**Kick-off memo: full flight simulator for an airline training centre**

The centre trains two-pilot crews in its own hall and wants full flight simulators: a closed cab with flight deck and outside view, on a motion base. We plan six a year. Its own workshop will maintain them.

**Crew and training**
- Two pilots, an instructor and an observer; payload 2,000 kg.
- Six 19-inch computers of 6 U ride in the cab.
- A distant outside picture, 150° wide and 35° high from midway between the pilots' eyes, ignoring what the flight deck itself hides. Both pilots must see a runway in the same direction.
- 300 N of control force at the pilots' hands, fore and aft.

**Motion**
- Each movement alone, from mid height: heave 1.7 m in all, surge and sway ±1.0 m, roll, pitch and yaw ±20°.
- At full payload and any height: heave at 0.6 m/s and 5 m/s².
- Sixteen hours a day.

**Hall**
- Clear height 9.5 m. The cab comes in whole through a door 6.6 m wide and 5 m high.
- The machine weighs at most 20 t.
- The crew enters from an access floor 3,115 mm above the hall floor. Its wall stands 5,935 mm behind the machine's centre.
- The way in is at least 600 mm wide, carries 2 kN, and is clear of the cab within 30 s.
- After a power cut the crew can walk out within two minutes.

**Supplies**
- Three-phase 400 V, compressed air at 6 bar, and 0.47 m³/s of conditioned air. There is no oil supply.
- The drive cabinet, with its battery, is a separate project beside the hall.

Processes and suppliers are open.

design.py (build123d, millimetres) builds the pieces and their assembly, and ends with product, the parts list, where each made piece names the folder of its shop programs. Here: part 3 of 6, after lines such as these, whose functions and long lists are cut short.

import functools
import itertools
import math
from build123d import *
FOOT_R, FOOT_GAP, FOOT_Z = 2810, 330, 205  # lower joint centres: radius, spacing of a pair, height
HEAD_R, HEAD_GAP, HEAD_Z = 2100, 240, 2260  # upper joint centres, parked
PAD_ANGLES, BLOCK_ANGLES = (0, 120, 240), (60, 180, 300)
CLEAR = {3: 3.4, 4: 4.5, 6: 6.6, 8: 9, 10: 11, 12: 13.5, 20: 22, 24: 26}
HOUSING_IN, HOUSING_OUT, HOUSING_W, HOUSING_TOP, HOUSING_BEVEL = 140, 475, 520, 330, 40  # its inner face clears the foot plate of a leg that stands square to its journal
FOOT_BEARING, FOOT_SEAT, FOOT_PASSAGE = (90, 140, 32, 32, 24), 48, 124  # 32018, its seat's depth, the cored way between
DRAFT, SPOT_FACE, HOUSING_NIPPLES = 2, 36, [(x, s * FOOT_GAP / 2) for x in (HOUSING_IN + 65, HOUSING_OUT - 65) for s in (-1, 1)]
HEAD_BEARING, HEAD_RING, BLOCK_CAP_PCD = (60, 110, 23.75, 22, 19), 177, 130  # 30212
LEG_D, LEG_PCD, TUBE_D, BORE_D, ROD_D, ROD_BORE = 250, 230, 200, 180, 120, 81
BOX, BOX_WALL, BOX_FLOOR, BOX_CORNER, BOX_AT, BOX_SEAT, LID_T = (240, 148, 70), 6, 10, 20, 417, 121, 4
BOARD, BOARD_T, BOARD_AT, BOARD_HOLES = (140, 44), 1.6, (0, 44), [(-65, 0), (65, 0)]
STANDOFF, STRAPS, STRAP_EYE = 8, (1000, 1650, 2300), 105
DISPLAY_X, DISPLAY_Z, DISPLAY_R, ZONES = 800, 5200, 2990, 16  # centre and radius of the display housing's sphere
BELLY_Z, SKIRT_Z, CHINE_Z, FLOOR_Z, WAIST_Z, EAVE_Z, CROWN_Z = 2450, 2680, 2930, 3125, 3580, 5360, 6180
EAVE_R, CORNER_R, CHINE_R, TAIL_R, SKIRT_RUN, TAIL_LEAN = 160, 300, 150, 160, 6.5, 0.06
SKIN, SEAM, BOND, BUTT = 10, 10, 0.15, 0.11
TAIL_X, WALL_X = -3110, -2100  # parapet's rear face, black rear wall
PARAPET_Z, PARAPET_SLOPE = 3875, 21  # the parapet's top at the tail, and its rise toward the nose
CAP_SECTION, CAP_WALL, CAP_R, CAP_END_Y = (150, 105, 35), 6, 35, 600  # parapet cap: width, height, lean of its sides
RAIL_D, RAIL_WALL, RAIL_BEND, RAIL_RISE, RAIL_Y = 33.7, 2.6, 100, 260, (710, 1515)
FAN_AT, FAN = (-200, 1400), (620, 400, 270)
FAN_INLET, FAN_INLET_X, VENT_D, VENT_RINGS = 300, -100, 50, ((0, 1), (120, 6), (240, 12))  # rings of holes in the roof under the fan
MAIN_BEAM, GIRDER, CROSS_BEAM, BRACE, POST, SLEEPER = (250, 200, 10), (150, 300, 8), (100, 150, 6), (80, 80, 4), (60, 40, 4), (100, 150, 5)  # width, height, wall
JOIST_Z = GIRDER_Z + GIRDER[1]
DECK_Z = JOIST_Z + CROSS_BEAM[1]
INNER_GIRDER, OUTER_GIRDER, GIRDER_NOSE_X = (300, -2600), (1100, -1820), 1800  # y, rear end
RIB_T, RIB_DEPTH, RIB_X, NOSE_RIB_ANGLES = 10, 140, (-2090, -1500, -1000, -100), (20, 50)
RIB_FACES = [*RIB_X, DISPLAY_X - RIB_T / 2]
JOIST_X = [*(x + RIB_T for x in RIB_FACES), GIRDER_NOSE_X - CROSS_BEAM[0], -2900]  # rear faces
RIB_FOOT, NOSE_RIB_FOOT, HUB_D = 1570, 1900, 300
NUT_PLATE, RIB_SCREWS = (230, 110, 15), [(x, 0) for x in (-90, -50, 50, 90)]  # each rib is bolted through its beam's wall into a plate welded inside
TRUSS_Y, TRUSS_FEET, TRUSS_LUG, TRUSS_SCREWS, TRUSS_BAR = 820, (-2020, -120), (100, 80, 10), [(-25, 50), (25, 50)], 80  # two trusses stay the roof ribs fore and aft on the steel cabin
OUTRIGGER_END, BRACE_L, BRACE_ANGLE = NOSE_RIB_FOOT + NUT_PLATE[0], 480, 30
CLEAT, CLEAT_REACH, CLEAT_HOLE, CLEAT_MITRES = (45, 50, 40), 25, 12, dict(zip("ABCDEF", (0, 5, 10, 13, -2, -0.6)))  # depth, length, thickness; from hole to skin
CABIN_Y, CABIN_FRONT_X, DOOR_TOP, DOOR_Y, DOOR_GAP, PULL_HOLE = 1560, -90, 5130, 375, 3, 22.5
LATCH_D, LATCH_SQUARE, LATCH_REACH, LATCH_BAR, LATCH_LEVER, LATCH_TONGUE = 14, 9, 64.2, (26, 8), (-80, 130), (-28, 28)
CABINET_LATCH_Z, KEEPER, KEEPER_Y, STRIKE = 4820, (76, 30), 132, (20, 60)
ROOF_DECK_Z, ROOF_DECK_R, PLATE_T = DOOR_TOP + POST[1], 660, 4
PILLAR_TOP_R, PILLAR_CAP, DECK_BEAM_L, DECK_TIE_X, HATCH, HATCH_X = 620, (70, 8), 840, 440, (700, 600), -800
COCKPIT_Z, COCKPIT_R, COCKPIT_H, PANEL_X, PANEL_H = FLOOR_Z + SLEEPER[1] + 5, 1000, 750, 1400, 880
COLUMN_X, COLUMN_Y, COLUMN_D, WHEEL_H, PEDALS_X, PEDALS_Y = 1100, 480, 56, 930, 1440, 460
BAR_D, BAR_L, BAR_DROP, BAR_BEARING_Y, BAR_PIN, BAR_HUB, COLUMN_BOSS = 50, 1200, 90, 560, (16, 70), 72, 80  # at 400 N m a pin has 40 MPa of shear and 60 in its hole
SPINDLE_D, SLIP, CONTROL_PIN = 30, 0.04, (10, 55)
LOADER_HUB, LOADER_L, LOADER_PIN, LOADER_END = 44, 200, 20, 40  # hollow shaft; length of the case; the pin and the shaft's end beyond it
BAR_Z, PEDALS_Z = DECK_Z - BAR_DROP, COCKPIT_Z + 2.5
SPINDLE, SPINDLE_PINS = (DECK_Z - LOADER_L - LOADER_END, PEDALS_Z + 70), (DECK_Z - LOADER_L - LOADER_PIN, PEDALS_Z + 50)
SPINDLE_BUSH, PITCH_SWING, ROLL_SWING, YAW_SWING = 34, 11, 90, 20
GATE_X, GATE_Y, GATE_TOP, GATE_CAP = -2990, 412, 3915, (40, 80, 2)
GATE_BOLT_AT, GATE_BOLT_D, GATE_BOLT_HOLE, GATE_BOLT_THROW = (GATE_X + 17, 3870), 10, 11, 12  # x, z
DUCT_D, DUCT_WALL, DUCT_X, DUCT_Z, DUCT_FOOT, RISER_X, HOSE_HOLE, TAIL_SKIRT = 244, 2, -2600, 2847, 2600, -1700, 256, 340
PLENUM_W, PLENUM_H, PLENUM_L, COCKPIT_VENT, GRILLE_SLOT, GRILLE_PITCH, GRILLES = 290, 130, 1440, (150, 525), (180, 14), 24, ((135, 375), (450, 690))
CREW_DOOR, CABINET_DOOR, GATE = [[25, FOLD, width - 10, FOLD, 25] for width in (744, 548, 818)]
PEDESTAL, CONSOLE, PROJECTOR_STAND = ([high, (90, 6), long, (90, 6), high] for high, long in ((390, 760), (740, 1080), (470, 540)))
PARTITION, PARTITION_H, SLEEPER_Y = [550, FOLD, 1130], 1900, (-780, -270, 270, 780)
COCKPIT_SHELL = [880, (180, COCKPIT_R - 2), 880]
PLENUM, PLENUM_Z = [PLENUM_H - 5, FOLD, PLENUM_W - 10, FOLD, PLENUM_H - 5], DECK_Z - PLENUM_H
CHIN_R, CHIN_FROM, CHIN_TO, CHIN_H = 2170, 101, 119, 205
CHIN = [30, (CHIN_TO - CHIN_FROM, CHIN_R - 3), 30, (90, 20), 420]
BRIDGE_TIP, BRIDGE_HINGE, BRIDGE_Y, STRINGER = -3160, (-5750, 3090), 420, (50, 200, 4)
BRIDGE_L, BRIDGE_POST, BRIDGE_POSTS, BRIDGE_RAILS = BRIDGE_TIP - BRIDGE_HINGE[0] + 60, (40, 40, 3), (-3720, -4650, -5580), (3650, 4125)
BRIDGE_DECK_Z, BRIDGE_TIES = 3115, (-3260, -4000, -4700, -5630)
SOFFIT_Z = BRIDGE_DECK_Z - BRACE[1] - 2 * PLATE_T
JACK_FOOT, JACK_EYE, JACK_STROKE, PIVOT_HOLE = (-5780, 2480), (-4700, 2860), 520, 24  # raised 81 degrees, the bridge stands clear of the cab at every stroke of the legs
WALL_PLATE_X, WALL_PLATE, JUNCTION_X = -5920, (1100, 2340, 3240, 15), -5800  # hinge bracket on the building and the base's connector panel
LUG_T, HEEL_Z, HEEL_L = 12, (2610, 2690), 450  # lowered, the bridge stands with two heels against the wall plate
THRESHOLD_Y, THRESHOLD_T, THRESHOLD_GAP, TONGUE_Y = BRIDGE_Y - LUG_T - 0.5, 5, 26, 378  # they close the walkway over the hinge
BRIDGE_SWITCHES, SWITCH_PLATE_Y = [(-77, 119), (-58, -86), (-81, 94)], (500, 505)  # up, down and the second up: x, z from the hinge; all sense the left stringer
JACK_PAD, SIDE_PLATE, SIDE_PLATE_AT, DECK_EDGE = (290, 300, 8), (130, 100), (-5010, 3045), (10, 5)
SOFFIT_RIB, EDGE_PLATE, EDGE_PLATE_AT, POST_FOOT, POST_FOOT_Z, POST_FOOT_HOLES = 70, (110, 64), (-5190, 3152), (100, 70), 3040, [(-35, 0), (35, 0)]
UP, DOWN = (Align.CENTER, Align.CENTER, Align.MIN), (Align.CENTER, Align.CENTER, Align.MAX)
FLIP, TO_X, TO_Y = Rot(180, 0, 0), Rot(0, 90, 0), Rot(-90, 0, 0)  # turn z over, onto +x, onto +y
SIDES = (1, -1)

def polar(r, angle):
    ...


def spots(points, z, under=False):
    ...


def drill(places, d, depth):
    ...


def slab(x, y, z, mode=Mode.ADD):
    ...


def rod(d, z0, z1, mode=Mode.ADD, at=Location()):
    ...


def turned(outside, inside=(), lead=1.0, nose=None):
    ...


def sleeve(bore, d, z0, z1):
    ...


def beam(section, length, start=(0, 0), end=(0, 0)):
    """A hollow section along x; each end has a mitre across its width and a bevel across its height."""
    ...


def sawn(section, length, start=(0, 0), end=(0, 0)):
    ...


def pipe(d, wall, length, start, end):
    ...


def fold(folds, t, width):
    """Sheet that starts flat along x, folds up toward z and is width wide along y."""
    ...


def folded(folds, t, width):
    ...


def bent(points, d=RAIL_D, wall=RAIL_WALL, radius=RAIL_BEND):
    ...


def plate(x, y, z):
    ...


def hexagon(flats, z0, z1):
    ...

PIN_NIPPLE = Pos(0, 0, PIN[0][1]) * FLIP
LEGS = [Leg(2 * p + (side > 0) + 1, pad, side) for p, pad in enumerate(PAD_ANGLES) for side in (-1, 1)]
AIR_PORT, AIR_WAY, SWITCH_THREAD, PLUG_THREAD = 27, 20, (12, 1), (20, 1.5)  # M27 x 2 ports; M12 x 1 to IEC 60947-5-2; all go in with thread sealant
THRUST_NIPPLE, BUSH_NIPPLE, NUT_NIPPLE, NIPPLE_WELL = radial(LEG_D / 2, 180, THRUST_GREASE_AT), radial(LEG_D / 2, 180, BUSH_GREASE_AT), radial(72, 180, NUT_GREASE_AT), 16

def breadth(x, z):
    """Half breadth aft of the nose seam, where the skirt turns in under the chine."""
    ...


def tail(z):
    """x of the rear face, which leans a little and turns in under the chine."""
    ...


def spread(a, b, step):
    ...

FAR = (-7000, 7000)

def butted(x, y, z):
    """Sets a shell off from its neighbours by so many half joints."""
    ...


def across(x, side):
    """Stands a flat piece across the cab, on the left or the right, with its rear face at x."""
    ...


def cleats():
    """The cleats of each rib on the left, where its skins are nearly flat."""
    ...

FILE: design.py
DUCTS = {"spigot": (DUCT_Z - DUCT_FOOT, (0, 0), (0, 45)), "run": (RISER_X - DUCT_X, (0, -45), (0, -45)), "riser": (PLENUM_Z - DUCT_Z, (0, 45), (0, 0)),
         "cockpit run": (COCKPIT_VENT[0] - RISER_X, (0, 45), (0, -45)), "cockpit riser": (COCKPIT_Z - 5 - DUCT_Z, (0, 45), (0, 0))}
PLENUM_PORTS = [PLENUM_L / 2 + y for y in (0, COCKPIT_VENT[1])]


def make_hose_spigot():
    return pipe(DUCT_D, DUCT_WALL, *DUCTS["spigot"])


def make_air_duct():
    return pipe(DUCT_D, DUCT_WALL, *DUCTS["run"])


def make_air_riser():
    return pipe(DUCT_D, DUCT_WALL, *DUCTS["riser"])


def make_cockpit_duct():
    return pipe(DUCT_D, DUCT_WALL, *DUCTS["cockpit run"])


def make_cockpit_riser():
    return pipe(DUCT_D, DUCT_WALL, *DUCTS["cockpit riser"])


def make_plenum():
    with BuildPart() as part:
        fold(PLENUM, DUCT_WALL, PLENUM_L)
        drill([Pos(PLENUM_H, y, PLENUM_W / 2) * TO_X for y in PLENUM_PORTS], DUCT_D - 2 * DUCT_WALL, DUCT_WALL)
    return part.part


def make_plenum_end():
    return plate((-PLENUM_W / 2 - 4, PLENUM_W / 2 + 4), (-DUCT_WALL / 2, DUCT_WALL / 2), (-PLENUM_H - 4, 0))


# ---------------------------------------------------------------- cabin, landing and cockpit
def mounting_holes(host, t, place=Location()):
    for size in (6, 8):
        if holes := [place.inverse() * at * Pos(*p) for on, d, pattern, places in EQUIPMENT.values() if d == size for at, h in zip(places, on) if h == host for p in pattern]:
            drill(holes, size, t)


def control_openings(top, spindle_hole):
    """In a floor: a slot for each column's swing, and a hole for each rudder spindle."""
    with BuildSketch(Plane.XY.offset(top)) as slots:
        with Locations(*[(COLUMN_X, s * COLUMN_Y) for s in SIDES]):
            SlotCenterToCenter(round(2 * (top - BAR_Z) * math.tan(math.radians(PITCH_SWING))), COLUMN_D + 18)
    extrude(slots.sketch, -5, mode=Mode.SUBTRACT)
    drill(spots([(PEDALS_X, s * PEDALS_Y) for s in SIDES], top), spindle_hole, 5)


def make_cabin_floor():
    with BuildPart() as part:
        with BuildSketch(Plane.XY.offset(DECK_Z)):
            with Locations((WALL_X, 0)):
                Rectangle(GIRDER_NOSE_X - WALL_X, 2 * CABIN_Y + 10, align=(Align.MIN, Align.CENTER))
            with Locations(*[(RISER_X, s * y) for s in SIDES for grille in GRILLES for y in spread(*grille, GRILLE_PITCH)]):
                SlotOverall(*GRILLE_SLOT, mode=Mode.SUBTRACT)
        extrude(amount=FLOOR_Z - DECK_Z)
        drill(spots([FEED_AT], FLOOR_Z), 100, 5)
        drill(spots([COCKPIT_VENT], FLOOR_Z), DUCT_D + 4, 5)
        control_openings(FLOOR_Z, SPINDLE_D + 6)
        mounting_holes("floor", 5)
        mounting_holes("underfloor", 5)
    return part.part


def make_landing():
    rear, wide = tail(DECK_Z) + SKIN + BOND, lambda x: breadth(x, DECK_Z) - SKIN - 8
    half = [(TAIL_X - 20, GATE_Y + 40), (rear, GATE_Y + 100), (rear, wide(rear)), (WALL_X, wide(WALL_X))]
    with BuildPart() as part:
        with BuildSketch(Plane.XY.offset(DECK_Z)) as outline:
            Polygon(*[(x, -y) for x, y in half], *half[::-1], align=None)
            fillet(outline.vertices().filter_by(lambda v: abs(v.X - rear) < 1 and abs(v.Y) > 1000), CORNER_R + 200)
        extrude(amount=FLOOR_Z - DECK_Z)
        drill([DOORS[1].lock * Pos(LOCK_LEAD, 0)], 16, 5)
        mounting_holes("landing", 5)
    return part.part


def make_cabin_post():
    return sawn(POST, DOOR_TOP - FLOOR_Z - 2 * PLATE_T)


def make_post_cap():
    with BuildPart() as part:
        with BuildSketch(Plane.YZ):
            RectangleRounded(*POST[:2], 2 * POST[2])
        extrude(amount=PLATE_T)
    return part.part


PILLAR_ANGLES = (-90, -50, 0, 50, 90)
PILLAR_TOPS = [(DISPLAY_X + x, y) for x, y in (polar(PILLAR_TOP_R, a) for a in PILLAR_ANGLES)]
CEILING_X, DECK_SCREW_Y = (-1350, CABIN_FRONT_X - POST[0] / 2), (-1350, -450, 450, 1350)
DECK_SCREWS = [(x + 18, y) for x in (WALL_X + POST[0] / 2, *CEILING_X) for y in DECK_SCREW_Y] + PILLAR_TOPS
DECK_HOLE = 8.5  # wide holes under M6 flange bolts take up the scatter of the welded cabin
HATCH_SCREWS = [(HATCH_X + x, s * (HATCH[1] / 2 + 15)) for x in (-300, 0, 300) for s in SIDES]
LINTEL_PLACE = Pos(WALL_X + POST[0] / 2, -CABIN_Y, DOOR_TOP + POST[1] / 2) * Rot(0, 0, 90)


def make_lintel():
    with BuildPart() as part:
        add(make_ceiling_beam())
        mounting_holes("lintel", POST[2], LINTEL_PLACE)
    return part.part


def make_ceiling_beam():
    with BuildPart() as part:
        beam(POST, 2 * CABIN_Y)
        drill(spots([(CABIN_Y + y, -18) for y in DECK_SCREW_Y], POST[1] / 2), 6, POST[2])
    return part.part


def make_cabin_wall():
    return plate((WALL_X + 25, CABIN_FRONT_X), (FLOOR_Z, ROOF_DECK_Z), (0, 2))


def make_bulkhead():
    return plate((0, CABIN_Y - COCKPIT_R - 12), (FLOOR_Z, ROOF_DECK_Z), (0, 2))


def round_nosed(x0, half, radius, z0, z1):
    slab((x0, DISPLAY_X), (-half, half), (z0, z1))
    rod(2 * radius, z0, z1, at=Pos(DISPLAY_X, 0, 0))
    slab((x0, FAR[1]), FAR, FAR, Mode.INTERSECT)


def make_projector_deck():
    """Its nose is cut back, so that the projectors reach the foot of the screen."""
    half = [(DISPLAY_X, ROOF_DECK_R), (CABIN_FRONT_X, CABIN_Y), (WALL_X + 25, CABIN_Y)]
    with BuildPart() as part:
        with BuildSketch(Plane.XY.offset(ROOF_DECK_Z)):
            Polygon(*half, *[(x, -y) for x, y in half[::-1]], align=None)
            with Locations((DISPLAY_X, 0)):
                Circle(ROOF_DECK_R)
            with Locations((HATCH_X, 0)):
                RectangleRounded(*HATCH, 30, mode=Mode.SUBTRACT)
        extrude(amount=PLATE_T)
        drill(spots([FEED_AT], DECK_TOP), 70, PLATE_T)
        drill(spots(DECK_SCREWS, DECK_TOP), DECK_HOLE, PLATE_T)
        drill(spots(HATCH_SCREWS, DECK_TOP), 6, PLATE_T)
        mounting_holes("deck", PLATE_T)
    return part.part


def make_deck_hatch():
    """The projectors are reached and taken out through it; the cabin's air rises through its slots to the roof fan."""
    with BuildPart() as part:
        with BuildSketch(Plane((HATCH_X, 0, ROOF_DECK_Z))):
            RectangleRounded(HATCH[0] + 60, HATCH[1] + 60, 30)
            with GridLocations(50, 280, 12, 2):
                SlotOverall(240, 10, rotation=90, mode=Mode.SUBTRACT)
        extrude(amount=-3)
        drill(spots(HATCH_SCREWS, ROOF_DECK_Z), CLEAR[6], 3)
    return part.part


def make_deck_beam():
    return sawn(BRACE, DECK_BEAM_L)


def make_deck_tie():
    return sawn(BRACE, 2 * PILLAR_TOP_R - BRACE[0])


def make_partition():
    return folded(PARTITION, 2, PARTITION_H)


def make_rack_frame():
    with BuildPart() as part:
        slab((RACK_X, RACK_X + PLATE_T), (DOOR_Y + 20, CABIN_Y - 20), (FLOOR_Z, FLOOR_Z + PARTITION_H))
        for z in RACK_Z:
            slab(FAR, (RACK_Y - 225, RACK_Y + 225), (z - 130, z + 130), Mode.SUBTRACT)  # rack 19, 6 U
        slab(FAR, (RACK_Y - SERVICE_BAY[0] / 2, RACK_Y + SERVICE_BAY[0] / 2), (FLOOR_Z, FLOOR_Z + SERVICE_BAY[1]), Mode.SUBTRACT)
        with Locations(*[Pos(RACK_X, RACK_Y + s * KEEPER_Y, CABINET_LATCH_Z) for s in SIDES]):
            Box(4 * PLATE_T, *KEEPER, mode=Mode.SUBTRACT)
        mounting_holes("left rack", PLATE_T)
    return part.part


def make_sleeper():
    return sawn(SLEEPER, 1450)


def make_cockpit_floor():
    with BuildPart() as part:
        round_nosed(CABIN_FRONT_X + 5, COCKPIT_R + 10, COCKPIT_R + 10, COCKPIT_Z - 5, COCKPIT_Z)
        drill([Pos(PANEL_X + 200, 0, COCKPIT_Z)], 70, 5)
        drill(spots([STOP_LEAD], COCKPIT_Z), STOP_LEAD_HOLE, 5)
        with BuildSketch(Plane((*COCKPIT_VENT, COCKPIT_Z))):
            with GridLocations(GRILLE_PITCH, 0, 7, 1):
                SlotOverall(*GRILLE_SLOT, rotation=90)
        extrude(amount=-5, mode=Mode.SUBTRACT)
        control_openings(COCKPIT_Z, SPINDLE_BUSH)
        mounting_holes("cockpit", 5)
    return part.part


def make_cockpit_shell():
    return folded(COCKPIT_SHELL, 2, COCKPIT_H)


PILLAR = [(COCKPIT_R - 2.1 - RAIL_D / 2, 0, z) for z in (COCKPIT_Z, COCKPIT_Z + PANEL_H + 50)] + [(PILLAR_TOP_R, 0, z) for z in (4850, ROOF_DECK_Z - PILLAR_CAP[1])]


def make_window_pillar():
    return bent(PILLAR)


def make_pillar_cap():
    return sleeve(6, PILLAR_CAP[0], -PILLAR_CAP[1], 0)


def make_main_panel():
    with BuildPart() as part:
        slab((PANEL_X, PANEL_X + PLATE_T), (-740, 740), (COCKPIT_Z, COCKPIT_Z + PANEL_H))
        for s in SIDES:
            slab(FAR, sorted((s * 240, s * 680)), (0, COCKPIT_Z + 500), Mode.SUBTRACT)
        for y, z in DISPLAYS:
            slab(FAR, (y - 92, y + 92), (z - 82, z + 82), Mode.SUBTRACT)
        mounting_holes("panel", PLATE_T)
    return part.part


def standing(x, y, z):
    """Stands a beam on end, or a folded U open side down: it rises at x, y and is wide along x."""
    return Plane((x, y, z), x_dir=(0, 0, 1), z_dir=(0, 1, 0)).location


PEDESTAL_PLACE, CONSOLE_PLACE = (Pos(at) * Rot(0, 0, 90) * standing(0, 0, 0) for at in ((1380, -200, COCKPIT_Z), (-200, 950, FLOOR_Z)))
STAND_W, STAND_H, STAND_WEB_T, STAND_WEB_X, STAND_HOLE = 310, PROJECTOR_STAND[0] + 10, 3, 130, 240
STAND_PLACE = Pos(-STAND_W / 2, -PROJECTOR_STAND[2] / 2 - 10, -STAND_H) * standing(0, 0, 0)  # under its projector
GATE_POSTS = [standing(GATE_X + POST[0] / 2, s * (GATE_Y + POST[1] / 2), FLOOR_Z) for s in SIDES]
GATE_BOLT_PLACE = standing(GATE_BOLT_AT[0], GATE_Y + POST[1], GATE_BOLT_AT[1])


def make_pedestal():
    with BuildPart() as part:
        fold(PEDESTAL, PLATE_T, 400)
        mounting_holes("pedestal", PLATE_T, PEDESTAL_PLACE)
        drill([PEDESTAL_PLACE.inverse() * Pos(*STOP_LEAD, PEDESTAL_Z)], STOP_LEAD_HOLE, PLATE_T)
    return part.part


def make_console():
    with BuildPart() as part:
        fold(CONSOLE, PLATE_T, 550)
        mounting_holes("console", PLATE_T, CONSOLE_PLACE)
    return part.part


def make_projector_stand():
    with BuildPart() as part:
        fold(PROJECTOR_STAND, PLATE_T, STAND_W)
        drill([STAND_PLACE.inverse() * Pos(*p) for p in EQUIPMENT["Projector"][2]], 8, PLATE_T)
    return part.part


def make_stand_web():
    """Two close each stand into a box, which cannot sway; the corners clear its bends."""
    with BuildPart() as part:
        with BuildSketch(Plane.YZ) as outline:
            with Locations((0, -(STAND_H + PLATE_T) / 2)):
                Rectangle(PROJECTOR_STAND[2] + 2 * PROJECTOR_STAND[1][1], STAND_H - PLATE_T)
                chamfer(outline.vertices(), 12)
                Circle(STAND_HOLE / 2, mode=Mode.SUBTRACT)
        extrude(amount=STAND_WEB_T / 2, both=True)
    return part.part


def leaf(folds, height, latch):
    """A door folded from sheet: its face lies at x = 30, it is wide along z and high along y."""
    with BuildPart() as part:
        fold(folds, 2, height)
        drill([Pos(30, *latch) * TO_X], PULL_HOLE, 2)
    return part.part


class Door:
    """A leaf whose face lies at x, hinged at y, and reaching toward +y or -y."""

    def __init__(self, name, copy, folds, x, y, way, top, latch_z, hinge_z, backset=130):
        self.name, self.copy, self.folds, self.way = name, copy, folds, way
        width, self.height = folds[2] + 10, top - FLOOR_Z - 2 * DOOR_GAP
        self.place = Plane((x + 30, y + way * DOOR_GAP - width * (way < 0), FLOOR_Z + DOOR_GAP), x_dir=(-1, 0, 0), z_dir=(0, 1, 0)).location
        self.latch = (latch_z - FLOOR_Z, width - backset if way > 0 else backset)
        self.latch_place = self.place * Pos(30, *self.latch) * TO_X
        self.axis = (x - 10, y, hinge_z[0])
        self.hinges = [Pos(x - 10, y, z) * (FLIP if way > 0 else Location()) * Pos(0, 0, -40) for z in hinge_z]
        self.lock = Pos(x + 30, y + way * (width - (120 if top == DOOR_TOP else 110)), top if top == DOOR_TOP else FLOOR_Z) * (FLIP if top == DOOR_TOP else Location())


DOORS = [Door("crew door", "Crew door-1", CREW_DOOR, WALL_X, -DOOR_Y, 1, DOOR_TOP, 4200, (3450, 4830), 60),
         Door("gate", "Gate-1", GATE, GATE_X, -GATE_Y, 1, GATE_TOP, 3800, (3370, 3780)),
         *[Door(f"cabinet door {k + 1}", f"Cabinet door {'right' if way > 0 else 'left'}-{k // 2 + 1}", CABINET_DOOR, WALL_X, y, way, DOOR_TOP, CABINET_LATCH_Z, (3450, 4830))
           for k, (y, way) in enumerate(((CABIN_Y - POST[1], -1), (DOOR_Y + POST[1], 1), (-DOOR_Y - POST[1], -1), (POST[1] - CABIN_Y, 1)))]]
LATCHED = [DOORS[0], *DOORS[2:]]


def make_crew_door():
    return leaf(CREW_DOOR, DOORS[0].height, DOORS[0].latch)


def make_gate():
    with BuildPart() as part:
        add(leaf(GATE, DOORS[1].height, DOORS[1].latch))
        drill([DOORS[1].place.inverse() * GATE_BOLT_PLACE], GATE_BOLT_HOLE, POST[1] + GATE_BOLT_THROW)
    return part.part

def make_gate_sill():
    return plate((DOOR_GAP - GATE_Y, GATE_Y - DOOR_GAP), (0, 35), (0, 5))


def make_door_plate():
    return plate((-20, 20), (-28, 28), (0, 2))


def make_cabinet_door_left():
    return leaf(CABINET_DOOR, DOORS[2].height, DOORS[2].latch)


def make_cabinet_door_right():
    return leaf(CABINET_DOOR, DOORS[3].height, DOORS[3].latch)


def make_gate_post():
    return sawn(POST, GATE_TOP + GATE_CAP[1] - FLOOR_Z)


def make_lock_post():
    with BuildPart() as part:
        add(make_gate_post())
        drill([GATE_POSTS[0].inverse() * GATE_BOLT_PLACE], GATE_BOLT_HOLE, POST[1])
        mounting_holes("lock post", POST[2], GATE_POSTS[0])
    return part.part


def make_gate_cap():
    return sawn(GATE_CAP, GATE[2] + 10)


GATE_HOOP = [(0, -370, 0), (0, -370, 190), (0, 370, 190), (0, 370, 0)]


def make_gate_hoop():
    return bent(GATE_HOOP)


@functools.cache
def jamb_plane():
    """The splayed cheek between a gate post and the parapet, and its four corners."""
    post = lambda z: Vector(GATE_X + 50 - TAIL_LEAN * (z - FLOOR_Z), GATE_Y + POST[1] + 0.1, z)
    panel = lambda z: Vector(tail(z) + 4, CAP_END_Y - 3, z)
    corners = [post(FLOOR_Z), panel(FLOOR_Z), panel(PARAPET_Z + 90), post(GATE_TOP + GATE_CAP[1])]
    return Plane(corners[0], x_dir=corners[1] - corners[0], z_dir=(corners[1] - corners[0]).cross(corners[3] - corners[0])), corners


def make_gate_jamb():
    plane, corners = jamb_plane()
    with BuildPart() as part:
        with BuildSketch():
            Polygon(*[tuple(plane.to_local_coords(p))[:2] for p in corners], align=None)
        extrude(amount=2)
    return part.part


def other_side(place, t):
    """Where a flat piece of thickness t lies on the right, given where it lies on the left."""
    plane, mirror_y = Plane(place), lambda v: Vector(v.X, -v.Y, v.Z)
    return Plane(mirror_y(plane.origin + plane.z_dir * t), x_dir=mirror_y(plane.x_dir), z_dir=-mirror_y(plane.z_dir)).location


def make_hinge_pin_half():
    with BuildPart() as part:
        rod(19, 0, 40)
        slab((6, 10), (2, 30), (0, 39))
        rod(10, 40, 80.2)
        rod(16, 80.2, 84)
        slab((-30, 0), (-10, -4), (0, 39))  # the open door meets this tab
    return part.part


def make_hinge_socket_half():
    with BuildPart() as part:
        rod(19, 40.05, 80.1)
        slab((6, 10), (-34, -3), (41, 80.1))
        rod(10.1, 40, 81, Mode.SUBTRACT)
    return part.part


def make_door_pull():
    with BuildPart() as part:
        Box(70, 70, 8, align=UP)
        slab((-24, 24), (-24, 10), (3, 8), Mode.SUBTRACT)
        rod(22, -16, 0)
    return part.part


def make_door_latch():
    """A peg in its cup stops the wing after a quarter turn."""
    with BuildPart() as part:
        Box(70, 70, 8, align=UP)
        rod(56, 3, 8, Mode.SUBTRACT)
        slab((4, 14), (4, 14), (3, 8))
        rod(22, -16, 0)
        rod(LATCH_D + 0.1, -16, 8, Mode.SUBTRACT)
    return part.part


def make_latch_spindle():
    end = -LATCH_REACH - LATCH_BAR[1] + 0.5
    with BuildPart() as part:
        slab((-25, 25), (-4, 4), (3.05, 20))
        rod(LATCH_D, -LATCH_REACH, 8)
        slab(*[(-LATCH_SQUARE / 2, LATCH_SQUARE / 2)] * 2, (end, 0))
        drill([Pos(0, 0, end) * FLIP], 6, 15)
    return part.part


def latch_bar(span):
    with BuildPart() as part:
        with BuildSketch():
            with Locations((sum(span) / 2, 0)):
                RectangleRounded(span[1] - span[0], LATCH_BAR[0], 8)
            Rectangle(LATCH_SQUARE + 0.2, LATCH_SQUARE + 0.2, mode=Mode.SUBTRACT)
        extrude(amount=-LATCH_BAR[1])
    return part.part


def make_latch_lever():
    return latch_bar(LATCH_LEVER)


def make_latch_tongue():
    return latch_bar(LATCH_TONGUE)


def make_strike():
    return plate((0, PLATE_T), (-4, STRIKE[0] - 4), (-STRIKE[1] / 2, STRIKE[1] / 2))


# Bought equipment unless it is outside: what each copy stands on, its screws' size and pattern, and its places
FOOT_T, RACK_X, RACK_Y, RACK_Z, FEED_AT, STATUS_Z, LOCK_LEAD = 8, WALL_X + POST[0], 970, (3900, 4250, 4600), (-1910, -650), 5630, 45
SERVICE_BAY, STOP_LEAD, STOP_LEAD_HOLE = (580, 540), (720, 100), 16  # the opening under the racks, through which the power box is worked and drawn out
DISPLAYS = [(s * y, COCKPIT_Z + 640) for s in SIDES for y in (110, 380, 600)[::-s]]
AFT = Plane(x_dir=(0, -1, 0), z_dir=(-1, 0, 0), origin=(0, 0, 0)).location
pair, four = lambda x, y: [(-x, -y), (x, y)], lambda x, y: [(-x, -y), (x, -y), (x, y), (-x, y)]
DECK_TOP, DESK_Z, PEDESTAL_Z = ROOF_DECK_Z + PLATE_T, FLOOR_Z + CONSOLE[0] + 10, COCKPIT_Z + PEDESTAL[0] + 10
EQUIPMENT = {
    "Seat": (["cockpit"] * 2 + ["floor"] * 2, 8, four(170, 170), [*(Pos(680, s * 500, COCKPIT_Z) for s in SIDES), Pos(-700, 500, FLOOR_Z), Pos(-700, -800, FLOOR_Z)]),
    "Pitch loader": (["underfloor"], 8, four(120, 75), [Pos(COLUMN_X, 0, DECK_Z) * FLIP]),
    "Bar bearing": (["underfloor"] * 2, 8, pair(60, 0), [Pos(COLUMN_X, s * BAR_BEARING_Y, DECK_Z) * FLIP for s in SIDES]),
    "Yaw loader": (["underfloor"] * 2, 8, four(100, 45), [Pos(PEDALS_X, s * PEDALS_Y, DECK_Z) * FLIP for s in SIDES]),
    "Flight display": (["panel"] * 6, 6, pair(0, 96), [Pos(PANEL_X, y, z) * AFT for y, z in DISPLAYS]),
    "Glareshield": (["panel"], 6, pair(690, 0), [Pos(PANEL_X, 0, COCKPIT_Z + PANEL_H - 60) * AFT]),
    "Throttle quadrant": (["pedestal"], 6, pair(0, 150), [Pos(1130, 0, PEDESTAL_Z)]),
    "Overhead panel": (["deck"], 8, pair(0, 330), [Pos(850, 0, ROOF_DECK_Z) * FLIP]),
    "Touch screen": (["console"] * 2, 6, pair(90, 0), [Pos(x, 1300, DESK_Z) for x in (-1020, -480)]),
    "Stop button": (["console", "pedestal"], 6, pair(46, 0), [Pos(-320, 1030, DESK_Z), Pos(720, 0, PEDESTAL_Z)]),
    "Power box": (["floor"], 8, pair(0, 220), [Pos(FEED_AT[0], -1000, FLOOR_Z)]),
    "Card rack": (["left rack"] * 3 + ["right rack"] * 3, 6, pair(232.5, 95), [Pos(RACK_X, s * RACK_Y, z) * AFT for s in SIDES for z in RACK_Z]),
    "Projector": (["stand"] * 3, 8, pair(0, 215), [Pos(DISPLAY_X, 0, DECK_TOP + STAND_H) * Rot(0, 0, a) * Pos(-700, 0, 0) for a in (-60, 0, 60)]),
    "Speaker": (["floor"] * 8, 8, pair(125, 0), [Pos(x, s * 1320, FLOOR_Z) for x in (200, 580, 1100, 1480) for s in SIDES]),
    "Shaker": (["floor"] * 2, 8, pair(100, 0), [Pos(400, -s * 500, DECK_Z) * FLIP for s in SIDES]),
    "Door contact": (["lintel", "landing"] + ["lintel"] * 4, 6, pair(0, 50), [door.lock for door in DOORS]),
    "Status display": (["header"], 6, four(250, 145), [Pos(WALL_X, 0, STATUS_Z) * AFT]),
    "Gate lock": (["lock post"], 6, [(-40, 13), (40, 13)], [GATE_BOLT_PLACE]),
    "Escape ladder": (["landing"], 8, four(18, 200), [Pos(-2770, -1100, FLOOR_Z)]),
}
MOVING_PART = {"Pitch loader": "Pitch loader shaft", "Yaw loader": "Yaw loader shaft", "Bar bearing": "Bar bearing ring", "Gate lock": "Gate bolt"}


def foot_flange(name, w, h):
    _, d, pattern, _ = EQUIPMENT[name]
    Box(w, h, FOOT_T, align=UP)
    drill(spots(pattern, FOOT_T), CLEAR[d], FOOT_T)


def side_view(points, width, radius=0, y=0):
    with BuildSketch(Plane.XZ.offset(y)) as outline:
        Polygon(*points, align=None)
        if radius:
            fillet(outline.vertices(), radius)
    extrude(outline.sketch, width / 2, both=True)


def make_seat():
    with BuildPart() as part:
        foot_flange("Seat", 380, 380)
        rod(140, 0, 280)
        side_view([(-230, 270), (250, 270), (250, 360), (-160, 340), (-270, 990), (-340, 980)], 460, 25)
        side_view([(-335, 950), (-275, 960), (-290, 1160), (-360, 1150)], 240, 20)
        for s in SIDES:
            side_view([(-260, 530), (130, 530), (130, 570), (-260, 570)], 50, 12, s * 245)
    return part.part


def pin_holes(*places, pin=CONTROL_PIN):
    """Cross holes along x."""
    drill([place * TO_X * Pos(0, 0, COLUMN_BOSS / 2) for place in places], pin[0], COLUMN_BOSS)


WHEEL_AXIS = Pos(0, 0, WHEEL_H) * TO_X
BAR_PINS = [Pos(0, y, 0) for y in (COLUMN_Y, -COLUMN_Y, -LOADER_L / 2 - LOADER_PIN)]


def make_control_column():
    """The bar lies along y at the origin; the head holds the wheel's loader."""
    with BuildPart() as part:
        rod(COLUMN_D, 0, WHEEL_H)
        rod(COLUMN_BOSS, -COLUMN_D / 2 - 1, COLUMN_D / 2 + 1, at=TO_Y)
        rod(100, -70, 55, at=WHEEL_AXIS)
        rod(SPINDLE_D + 0.1, -70, 20, Mode.SUBTRACT, WHEEL_AXIS)
        rod(BAR_D + SLIP, -COLUMN_D, COLUMN_D, Mode.SUBTRACT, TO_Y)
        pin_holes(Location(), pin=BAR_PIN)
    return part.part


def make_control_wheel():
    with BuildPart() as part:
        with BuildSketch(Plane((-110, 0, WHEEL_H + 60), x_dir=(0, 1, 0), z_dir=(1, 0, 0))):
            RectangleRounded(340, 170, 60)
            with Locations((0, 45)):
                RectangleRounded(276, 170, 35, mode=Mode.SUBTRACT)
        extrude(amount=28)
        rod(60, -112, -70.1, at=WHEEL_AXIS)
        rod(SPINDLE_D, -71, 19, at=WHEEL_AXIS)
    return part.part


def make_torque_bar():
    with BuildPart() as part:
        rod(BAR_D, -BAR_L / 2, BAR_L / 2, at=TO_Y)
        pin_holes(*BAR_PINS, pin=BAR_PIN)
    return part.part


def make_rudder_spindle():
    with BuildPart() as part:
        rod(SPINDLE_D, *SPINDLE)
        pin_holes(*(Pos(0, 0, z) for z in SPINDLE_PINS))
    return part.part


def make_spindle_bush():
    with BuildPart() as part:
        rod(SPINDLE_BUSH + 0.06, -24, 0)
        rod(42, 0, 2)
        rod(SPINDLE_D + 0.1, -24, 2, Mode.SUBTRACT)
    return part.part


def make_rudder_pedals():
    with BuildPart() as part:
        rod(COLUMN_D, 0, SPINDLE[1] - PEDALS_Z)
        slab((-22, 22), (-175, 175), (8, 38))
        for s in SIDES:
            side_view([(-50, 8), (0, 8), (70, 230), (50, 240)], 90, y=s * 130)
        rod(SPINDLE_D + SLIP, 0, SPINDLE[1] - PEDALS_Z, Mode.SUBTRACT)
        pin_holes(Pos(0, 0, SPINDLE_PINS[1] - PEDALS_Z))
    return part.part


BAR_AXIS = Pos(0, 0, BAR_DROP) * TO_Y


def make_pitch_loader():
    with BuildPart() as part:
        foot_flange("Pitch loader", 280, LOADER_L)
        Box(130, LOADER_L, BAR_DROP, align=UP)
        rod(160, -LOADER_L / 2, LOADER_L / 2, at=BAR_AXIS)
        rod(BAR_HUB + 0.1, -LOADER_L, LOADER_L, Mode.SUBTRACT, BAR_AXIS)
    return part.part


def make_yaw_loader():
    with BuildPart() as part:
        foot_flange("Yaw loader", 230, 130)
        rod(120, 0, LOADER_L)
        rod(LOADER_HUB + 0.1, 0, LOADER_L, Mode.SUBTRACT)
    return part.part


def loader_shaft(at, hub, bore, pin):
    with BuildPart() as part:
        rod(hub, 2, LOADER_L + LOADER_END, at=at)
        rod(bore + SLIP, 0, LOADER_L + LOADER_END, Mode.SUBTRACT, at)
        pin_holes(at * Pos(0, 0, LOADER_L + LOADER_PIN), pin=pin)
    return part.part


def make_bar_bearing():
    with BuildPart() as part:
        foot_flange("Bar bearing", 150, 50)
        Box(60, 30, BAR_DROP, align=UP)
        rod(100, -15, 15, at=BAR_AXIS)
        rod(BAR_HUB + 0.1, -15, 15, Mode.SUBTRACT, BAR_AXIS)
    return part.part


def make_gate_lock():
    with BuildPart() as part:
        slab((-50, 50), (-7, 33), (0, FOOT_T))
        slab((-25, 25), (-7, 33), (0, 70))
        rod(GATE_BOLT_D + 0.1, 0, 70, Mode.SUBTRACT)
        drill(spots(EQUIPMENT["Gate lock"][2], FOOT_T), CLEAR[6], FOOT_T)
    return part.part


def make_gate_bolt():
    """Its spring throws it through the post into the gate's edge; the knob draws it by hand."""
    with BuildPart() as part:
        turned([(GATE_BOLT_D, -POST[1] - GATE_BOLT_THROW, 70), (14, 70, 90)])
    return part.part


def make_flight_display():
    with BuildPart() as part:
        foot_flange("Flight display", 204, 210)
        slab((-90, 90), (-80, 80), (-120, 0))
        slab((-84, 84), (-80, 80), (5, FOOT_T), Mode.SUBTRACT)
    return part.part


GLARESHIELD_SLOT = 4  # one hole locates it, and the other is drawn out by so much


def make_glareshield():
    with BuildPart() as part:
        foot_flange("Glareshield", 1410, 100)
        with BuildSketch():
            with Locations(EQUIPMENT["Glareshield"][2][1]):
                SlotCenterToCenter(GLARESHIELD_SLOT, CLEAR[6])
        extrude(amount=FOOT_T, mode=Mode.SUBTRACT)
        slab((-660, 660), (-45, 45), (0, 140))
        for x in spread(-500, 500, 125):
            rod(26, 140, 160, at=Pos(x, 0, 0))
    return part.part


def make_throttle_quadrant():
    with BuildPart() as part:
        foot_flange("Throttle quadrant", 400, 330)
        side_view([(-190, 0), (190, 0), (190, 100), (60, 160), (-100, 150), (-190, 80)], 260)
        for s in SIDES:
            side_view([(-30, 140), (-10, 140), (-40, 290), (-60, 290)], 12, y=s * 40)
            rod(34, -32, 32, at=Pos(-50, s * 40, 295) * TO_Y)
    return part.part


def make_overhead_panel():
    with BuildPart() as part:
        foot_flange("Overhead panel", 700, 690)
        side_view([(-350, 0), (350, 0), (350, 400), (-350, 220)], 600)
    return part.part


def make_touch_screen():
    with BuildPart() as part:
        foot_flange("Touch screen", 210, 140)
        slab((-30, 30), (-20, 20), (0, 300))
        slab((-255, 255), (-55, -20), (120, 430))
    return part.part


def make_stop_button():
    with BuildPart() as part:
        foot_flange("Stop button", 110, 68)
        Box(68, 68, 53, align=UP)
        rod(24, 53, 72)
        rod(40, 72, 88)
    return part.part


def make_card_rack():
    with BuildPart() as part:
        foot_flange("Card rack", 482.6, 266)
        slab((-222, 222), (-127, 127), (-240, 0))
        for x in spread(-180, 180, 40):
            slab((x - 4, x + 4), (-110, 110), (FOOT_T, 22))
    return part.part


def make_power_box():
    """Its breakers and its isolator face the cabinet doors."""
    with BuildPart() as part:
        foot_flange("Power box", 250, 470)
        Box(250, 400, 400, align=UP)
        for z in (200, 310):
            slab((-137, 0), (-170, 170), (z - 22, z + 22))
        rod(60, -150, 0, at=Pos(0, -110, 90) * TO_X)
    return part.part


def make_projector():
    with BuildPart() as part:
        foot_flange("Projector", 300, 460)
        side_view([(-250, 4), (250, 4), (250, 225), (-250, 225)], 380, 30)
        rod(130, 250, 350, at=Pos(0, 0, 125) * TO_X)
    return part.part


def make_speaker():
    with BuildPart() as part:
        foot_flange("Speaker", 280, 180)
        Box(210, 180, 160, align=UP)
        with Locations((0, 0, 160)):
            Cone(25, 75, 30, align=DOWN, mode=Mode.SUBTRACT)
    return part.part


def make_shaker():
    with BuildPart() as part:
        foot_flange("Shaker", 230, 150)
        rod(140, 0, 140)
    return part.part


def make_door_contact():
    with BuildPart() as part:
        foot_flange("Door contact", 36, 120)
        slab((-28, 18), (-38, 38), (0, 30))
    return part.part


def make_status_display():
    with BuildPart() as part:
        foot_flange("Status display", 530, 320)
        slab((-238, 238), (-135, 135), (FOOT_T, 14))
    return part.part


def make_escape_ladder():
    """The lid lifts, and the ladder is thrown over the parapet."""
    with BuildPart() as part:
        foot_flange("Escape ladder", 180, 430)
        Box(170, 360, 300, align=UP)
        slab((-90, 90), (-185, 185), (300, 330))
    return part.part


def make_roof_fan():
    length, width, height = FAN
    with BuildPart() as part:
        with BuildSketch(Plane.YZ):
            Polygon((-width / 2, 0), (width / 2, 0), (width / 2 - 70, height + 35), (-width / 2 - 20, height - 45), align=None)
        extrude(amount=length / 2, both=True)
        fillet(part.edges().filter_by(lambda e: e.center().Z > 1), 45)
        for z in spread(40, 190, 30):
            slab((-length / 2, FAN_INLET_X), (-140, 110), (z - 10, z + 10), Mode.SUBTRACT)
        rod(FAN_INLET, 0, 200, Mode.SUBTRACT, Pos(FAN_INLET_X, 0))
        rod(90, 100, 200, at=Pos(FAN_INLET_X, 0))
    return part.part


# ---------------------------------------------------------------- drawbridge
SIDE_PLATE_HOLES = four(45, 22)
STRINGER_SCREWS = [(x + u, z + v) for x, z in (SIDE_PLATE_AT, EDGE_PLATE_AT) for u, v in SIDE_PLATE_HOLES] + [(x + u, POST_FOOT_Z) for x in BRIDGE_POSTS for u, _ in [(0, 0), *POST_FOOT_HOLES]]


def make_stringer():
    with BuildPart() as part:
        beam(STRINGER, BRIDGE_L)
        drill([Pos(60, STRINGER[0] / 2, 0) * TO_Y], PIVOT_HOLE, STRINGER[0])
        drill([Pos(x - BRIDGE_HINGE[0] + 60, 0, z - BRIDGE_HINGE[1]) * side * Pos(0, 0, STRINGER[0] / 2) for x, z in STRINGER_SCREWS for side in (TO_Y, TO_Y * FLIP)], 8, STRINGER[2])
    return part.part


def make_bridge_tie():
    return sawn(BRACE, 2 * BRIDGE_Y)


def screwed_plate(size, t, holes):
    with BuildPart() as part:
        Box(*size, t, align=UP)
        drill(spots(holes, t), CLEAR[8], t)
    return part.part


def make_side_plate():
    return screwed_plate(SIDE_PLATE, FOOT_T, SIDE_PLATE_HOLES)


def make_edge_plate():
    return screwed_plate(EDGE_PLATE, FOOT_T, SIDE_PLATE_HOLES)


def make_soffit_rib():
    return plate((-SOFFIT_RIB / 2, SOFFIT_RIB / 2), (-BRIDGE_Y, BRIDGE_Y), (-JACK_PAD[2], 0))


def make_deck_edge():
    w, h = DECK_EDGE
    return plate((BRIDGE_HINGE[0] + 80, BRIDGE_TIP), (-w / 2, w / 2), (-h / 2, h / 2))


def make_bridge_soffit():
    return plate((BRIDGE_HINGE[0] + 80, BRIDGE_TIP), (-BRIDGE_Y, BRIDGE_Y), (0, PLATE_T))


def make_bridge_deck():
    with BuildPart() as part:
        add(make_bridge_soffit())
        slab((BRIDGE_HINGE[0], BRIDGE_TIP), (-TONGUE_Y, TONGUE_Y), (0, PLATE_T))
    return part.part


def make_threshold():
    return plate((WALL_PLATE_X - WALL_PLATE[3], BRIDGE_HINGE[0] - THRESHOLD_GAP), (-THRESHOLD_Y, THRESHOLD_Y), (BRIDGE_DECK_Z - THRESHOLD_T, BRIDGE_DECK_Z))


def make_bridge_heel():
    root = BRIDGE_HINGE[0] + 80
    with BuildPart() as part:
        with BuildSketch():
            Polygon((WALL_PLATE_X, HEEL_Z[1]), (WALL_PLATE_X, HEEL_Z[0]), (WALL_PLATE_X + 50, HEEL_Z[0]), (root + HEEL_L, SOFFIT_Z - 40), (root + HEEL_L, SOFFIT_Z), (root, SOFFIT_Z), align=None)
        extrude(amount=LUG_T)
    return part.part


def make_jack_pad():
    with BuildPart() as part:
        Box(*JACK_PAD, align=DOWN)
    return part.part


def make_switch_plate():
    """Its origin lies on the hinge; it keeps clear of the hinge bolt and of the raised bridge's last post."""
    wall = WALL_PLATE_X - BRIDGE_HINGE[0]
    with BuildPart() as part:
        with BuildSketch():
            Polygon((wall, -110), (-35, -110), (-35, 140), (wall, 140), align=None)
        extrude(amount=SWITCH_PLATE_Y[1] - SWITCH_PLATE_Y[0])
        drill(spots(BRIDGE_SWITCHES, 0, under=True), SWITCH_THREAD[0], 5)
    return part.part


def make_bridge_mat():
    return plate((BRIDGE_HINGE[0] + 120, BRIDGE_TIP - 40), (60 - BRIDGE_Y, BRIDGE_Y - 60), (0, 5))


BRIDGE_POST_Y, BRIDGE_POST_Z, BRIDGE_RAIL_X = BRIDGE_Y + STRINGER[0] + DECK_EDGE[0] + BRIDGE_POST[0] / 2, BRIDGE_HINGE[1] - 80, BRIDGE_HINGE[0] + 100


def make_post_foot():
    return screwed_plate(POST_FOOT, DECK_EDGE[0], [(0, 0), *POST_FOOT_HOLES])


def make_bridge_post():
    with BuildPart() as part:
        beam(BRIDGE_POST, BRIDGE_RAILS[1] + BRIDGE_POST[1] / 2 - BRIDGE_POST_Z)
        drill([Pos(z - BRIDGE_POST_Z, 0, BRIDGE_POST[1] / 2) for z in BRIDGE_RAILS], CLEAR[10], BRIDGE_POST[1])
        drill([Pos(POST_FOOT_Z - BRIDGE_POST_Z, 0, BRIDGE_POST[1] / 2)], CLEAR[8], BRIDGE_POST[1])
    return part.part


def make_bridge_rail():
    with BuildPart() as part:
        beam(BRIDGE_POST, BRIDGE_TIP - BRIDGE_RAIL_X)
        drill([Pos(x - BRIDGE_RAIL_X, BRIDGE_POST[0] / 2, 0) * TO_Y for x in BRIDGE_POSTS], CLEAR[10], BRIDGE_POST[0])
    return part.part


def make_wall_plate():
    w, z0, z1, t = WALL_PLATE
    with BuildPart() as part:
        slab((-w / 2, w / 2), (z0, z1), (0, t))
        slab((-THRESHOLD_Y, THRESHOLD_Y), (BRIDGE_DECK_Z - THRESHOLD_T, z1), (0, t), Mode.SUBTRACT)
        drill(spots([(s * (BRIDGE_Y + STRINGER[0] / 2), z) for s in SIDES for z in (z0 + 80, BRIDGE_HINGE[1] - 110, BRIDGE_HINGE[1] + 110)], t), CLEAR[20], t)
    return part.part


def lug(reach):
    """An eye at the origin on a foot at x = -reach."""
    with BuildPart() as part:
        with BuildSketch():
            Circle(45)
            Polygon((0, -45), (0, 45), (-reach, 32), (-reach, -32), align=None)
        extrude(amount=LUG_T)
        drill([Pos(0, 0, LUG_T)], PIVOT_HOLE, LUG_T)
    return part.part


def make_hinge_lug():
    return lug(BRIDGE_HINGE[0] - WALL_PLATE_X)


def make_jack_lug():
    return lug(JACK_FOOT[0] - WALL_PLATE_X)


def make_bridge_lug():
    return lug(SOFFIT_Z - JACK_PAD[2] - JACK_EYE[1])


def make_pivot_bolt():
    with BuildPart() as part:
        hexagon(36, 0, 13)
        rod(PIVOT_HOLE - 0.25, -75, 0)
        rod(20, -100, -75)
    return part.part


JACK_L = math.dist(JACK_FOOT, JACK_EYE)


def make_jack_body():
    with BuildPart() as part:
        rod(56, -25, 25, at=TO_Y)
        rod(46, 0, 70)
        rod(84, 70, JACK_L - 110)
        slab((-42, 150), (-42, 42), (70, 150))
        rod(80, 150, 340, at=Pos(105, 0, 0))
        rod(45.1, 180, JACK_L, Mode.SUBTRACT)
        rod(PIVOT_HOLE, -25, 25, Mode.SUBTRACT, TO_Y)
    return part.part


def make_jack_rod():
    with BuildPart() as part:
        rod(45, 180, JACK_L)
        rod(56, -25, 25, at=Pos(0, 0, JACK_L) * TO_Y)
        rod(PIVOT_HOLE, -25, 25, Mode.SUBTRACT, Pos(0, 0, JACK_L) * TO_Y)
    return part.part


def make_connector_panel():
    with BuildPart() as part:
        slab((-120, 0), (-760, 760), (0, 120))
        slab((-120, 0), (-420, -80), (0, 320))
        slab((-105, -15), (200, 480), (120, 200))
        for y, d, top in ((250, 70, 300), (340, 30, 260), (430, 50, 280)):  # regulator, relief valve, dump valve
            rod(d, 200, top, at=Pos(-60, y))
    return part.part


def make_standoff():
    with BuildPart() as part:
        hexagon(5.5, 0, STANDOFF)
        rod(3, -6, 0)
        drill([Pos(0, 0, STANDOFF)], 3, 6)
    return part.part


def make_cable_strap():
    with BuildPart() as part:
        rod(TUBE_D + 4, 0, 12)
        rod(14, 0, 12, at=Pos(STRAP_EYE, 0, 0))
        rod(TUBE_D, 0, 12, Mode.SUBTRACT)
        rod(8, 0, 12, Mode.SUBTRACT, Pos(STRAP_EYE, 0, 0))
    return part.part


# ---------------------------------------------------------------- where the pieces go
def placed(piece, *rows):
    """A copy at every place of the first row, times every place of the next."""
    return [functools.reduce(Location.__mul__, places) * piece for places in itertools.product(*rows)]


def lifts(*heights):
    return [Pos(0, 0, z) for z in heights]


def upright(at, heading, z, height, side=1):
    """Stands a folded strip on its edge, folding to the left of its heading; side -1 is its twin on the right."""
    return Pos(0, 0, z + height / 2) * (FLIP if side < 0 else HERE) * Plane((*at, height / 2), x_dir=polar(1, heading), z_dir=polar(1, heading + 90)).location


HERE, CROSSWISE, ON_EDGE, NOSE_CENTRE = Location(), Rot(0, 0, 90), Rot(90, 0, 0), Pos(DISPLAY_X, 0, 0)
BOTH_ENDS, QUADRANTS = [HERE, FLIP], [butted(1, 1, 0) * NOSE_CENTRE, butted(1, -1, 0) * NOSE_CENTRE * Rot(0, 0, -90)]
HALVES = [Pos(0, BOND / 2, 0) * NOSE_CENTRE, Pos(0, -BOND / 2, 0) * NOSE_CENTRE * Rot(0, 0, -90)]
THIRDS = [Rot(0, 0, a) for a in PAD_ANGLES]
PADS, BLOCKS = [third * Pos(FOOT_R, 0, 0) for third in THIRDS], [Rot(0, 0, a) * Pos(HEAD_R, 0, HEAD_Z) for a in BLOCK_ANGLES]
JOURNALS, BARRELS, RAMS, CROSSES, BOXES = ([getattr(leg, frame) for leg in LEGS] for frame in ("journal", "barrel", "ram", "cross", "box"))
BORES = [Plane(leg.head, x_dir=(0, 0, -1), z_dir=leg.head_axis).location for leg in LEGS]
PINS = [pin for leg in LEGS for pin in leg.pins]
FOOT_BEARINGS = [Pos(0, 0, HOUSING_IN + FOOT_SEAT) * FLIP, Pos(0, 0, HOUSING_OUT - FOOT_SEAT)]
HEAD_BEARINGS = [end * Pos(0, 0, HEAD_RING + HEAD_BEARING[2]) * FLIP for end in BOTH_ENDS]
# Of each leg: two for the foot bearings, one in each pin, and one each for the thrust bearings, the rod bush and the ball nut
NIPPLES = [[*(Rot(0, 0, leg.pad) * Pos(FOOT_R + x, y, HOUSING_TOP) for x, y in HOUSING_NIPPLES if y * leg.side > 0), *(pin * PIN_NIPPLE for pin in leg.pins),
            leg.barrel * THRUST_NIPPLE, leg.barrel * BUSH_NIPPLE, leg.ram * NUT_NIPPLE] for leg in LEGS]
BOARD_PLACE = Pos(*BOARD_AT, BOX_FLOOR + STANDOFF)
NOSE_RIBS = [NOSE_CENTRE * Rot(0, 0, s * a) * Pos(0, RIB_T / 2, 0) * ON_EDGE for a in NOSE_RIB_ANGLES for s in SIDES]
JOIST_MIDDLE = (JOIST_Z + DECK_Z) / 2
OUTRIGGERS = {a: [Pos(DISPLAY_X, 0, JOIST_MIDDLE) * end * Rot(0, 0, a) for end in BOTH_ENDS] for a in NOSE_RIB_ANGLES}
RIB_FEET = [Pos(x, s * (RIB_FOOT + NUT_PLATE[0] / 2), JOIST_MIDDLE) * AFT for x in RIB_FACES for s in SIDES] + [
    place * Pos(NOSE_RIB_FOOT + NUT_PLATE[0] / 2, -RIB_T / 2, 0) * ON_EDGE for places in OUTRIGGERS.values() for place in places]
TRUSSES, TRUSS_LUGS = [Pos(0, s * TRUSS_Y + RIB_T / 2, 0) * ON_EDGE for s in SIDES], [Pos(x, DECK_TOP) for x in TRUSS_FEET]
KNEES = [Pos(JOIST_X[1] + CROSS_BEAM[0] / 2, s * (OUTER_GIRDER[0] + GIRDER[0] / 2), JOIST_Z - polar(BRACE_L, BRACE_ANGLE)[1]) * Rot(0, 0, 90 * s) * Rot(0, -BRACE_ANGLE, 0) for s in SIDES]
CHIN_START = tuple(Vector(DISPLAY_X, 0) + Vector(polar(CHIN_R, CHIN_FROM)) - Vector(polar(CHIN[0], CHIN_FROM + 90)))[:2]
POSTS = [standing(x, s * y, FLOOR_Z) for x, y in ((WALL_X + POST[0] / 2, DOOR_Y + POST[1] / 2), *((x, CABIN_Y - POST[1] / 2) for x in (WALL_X + POST[0] / 2, *CEILING_X)),
                                                    (CEILING_X[1], PILLAR_TOP_R)) for s in SIDES]
PARAPET_RIBS = [Plane((0, s * y - RIB_T / 2, 0), x_dir=(-1, 0, 0), z_dir=(0, 1, 0)).location for y in RAIL_Y for s in SIDES]
BAR_PLACE, COLUMNS, SPINDLES = Pos(COLUMN_X, 0, BAR_Z), [Pos(COLUMN_X, s * COLUMN_Y, BAR_Z) for s in SIDES], [Pos(PEDALS_X, s * PEDALS_Y, 0) for s in SIDES]
CONTROL_PINS = [spindle * at for spindle in SPINDLES for at in lifts(*SPINDLE_PINS)]
OUTWARD = {1: TO_Y, -1: ON_EDGE}
LATCHES, LATCH_BARS = [door.latch_place for door in LATCHED], ["Latch lever-1", *(f"Latch tongue-{n}" for n in range(1, len(LATCHED)))]
RAIL_BOLTS = [Pos(x, s * (BRIDGE_POST_Y + BRIDGE_POST[0] / 2), z) * OUTWARD[s] for s in SIDES for x in BRIDGE_POSTS for z in BRIDGE_RAILS]
SIDE_PLATES = [Pos(SIDE_PLATE_AT[0], s * (BRIDGE_Y + STRINGER[0]), SIDE_PLATE_AT[1]) * OUTWARD[s] for s in SIDES]
EDGE_PLATE_PLACE = Pos(EDGE_PLATE_AT[0], -BRIDGE_Y - STRINGER[0], EDGE_PLATE_AT[1]) * OUTWARD[-1]
POST_FEET = [Pos(x, s * (BRIDGE_Y + STRINGER[0]), POST_FOOT_Z) * OUTWARD[s] for s in SIDES for x in BRIDGE_POSTS]
SWITCH_PLATE_PLACE = Pos(BRIDGE_HINGE[0], SWITCH_PLATE_Y[1], BRIDGE_HINGE[1]) * ON_EDGE
BRIDGE_SWITCH_PLACES = [SWITCH_PLATE_PLACE * at for at in spots(BRIDGE_SWITCHES, 0, under=True)]
PIVOTS = [Pos(x, y, z) * TO_Y for (x, z), y in ((BRIDGE_HINGE, BRIDGE_Y + STRINGER[0] / 2), (BRIDGE_HINGE, -BRIDGE_Y - STRINGER[0] / 2), (JACK_FOOT, 0), (JACK_EYE, 0))]
LUG_PAIR = lifts(-37.5, 25.5)
JACK_WAY = Vector(JACK_EYE[0] - JACK_FOOT[0], 0, JACK_EYE[1] - JACK_FOOT[1]).normalized()
JACK_PLACE = Plane((JACK_FOOT[0], 0, JACK_FOOT[1]), x_dir=Vector(0, 1, 0).cross(JACK_WAY), z_dir=JACK_WAY).location
EQUIPMENT_SCREWS = {size: [(f"{name}-{n + 1}", place * Pos(*p, FOOT_T)) for name, (_, d, pattern, places) in EQUIPMENT.items() if d == size for n, place in enumerate(places) for p in pattern] for size in (6, 8)}


@functools.cache
def cleat_copies():
    """Each cleat's name, place and skin; a rib's odd copies are on the left."""
    ribs = {f"{kind} rib {c}": [Pos(0, 0, z) * across(x, s) for s in SIDES] for kind, z in (("Wall", 0), ("Roof", BUTT)) for c, x in zip("ABCDE", RIB_FACES)}
    ribs |= {"Nose rib": NOSE_RIBS, "Dome rib": [Pos(0, 0, BUTT) * place for place in NOSE_RIBS] + ribs["Roof rib E"], "Parapet rib": PARAPET_RIBS}
    count = {kind: itertools.count(1) for kind in CLEAT_MITRES}
    return [(f"Cleat {cleat.kind}-{next(count[cleat.kind])}", place * Pos(0, 0, RIB_T / 2) * cleat.place(SIDES[n % 2]), cleat.skin.replace("#", "12"[n % 2]).replace("@", ("left", "right")[n % 2]))
            for rib, row in cleats().items() for n, place in enumerate(ribs[rib]) for cleat in (row[:2] if rib == "Parapet rib" and n < 2 else row)]


def cleat_places(kind=""):
    return [place for name, place, _ in cleat_copies() if name.startswith(f"Cleat {kind}")]


def mirror_place(place):
    """Where a piece that is symmetric in y lies on the right, given where it lies on the left."""
    plane, mirror_y = Plane(place), lambda v: Vector(v.X, -v.Y, v.Z)
    return Plane(mirror_y(plane.origin), x_dir=mirror_y(plane.x_dir), z_dir=mirror_y(plane.z_dir)).location


# ---------------------------------------------------------------- the list of pieces
S355, CRMO, SHEET_ALU = "structural steel S355", "alloy steel 42CrMo4", "aluminium 5052-H32"
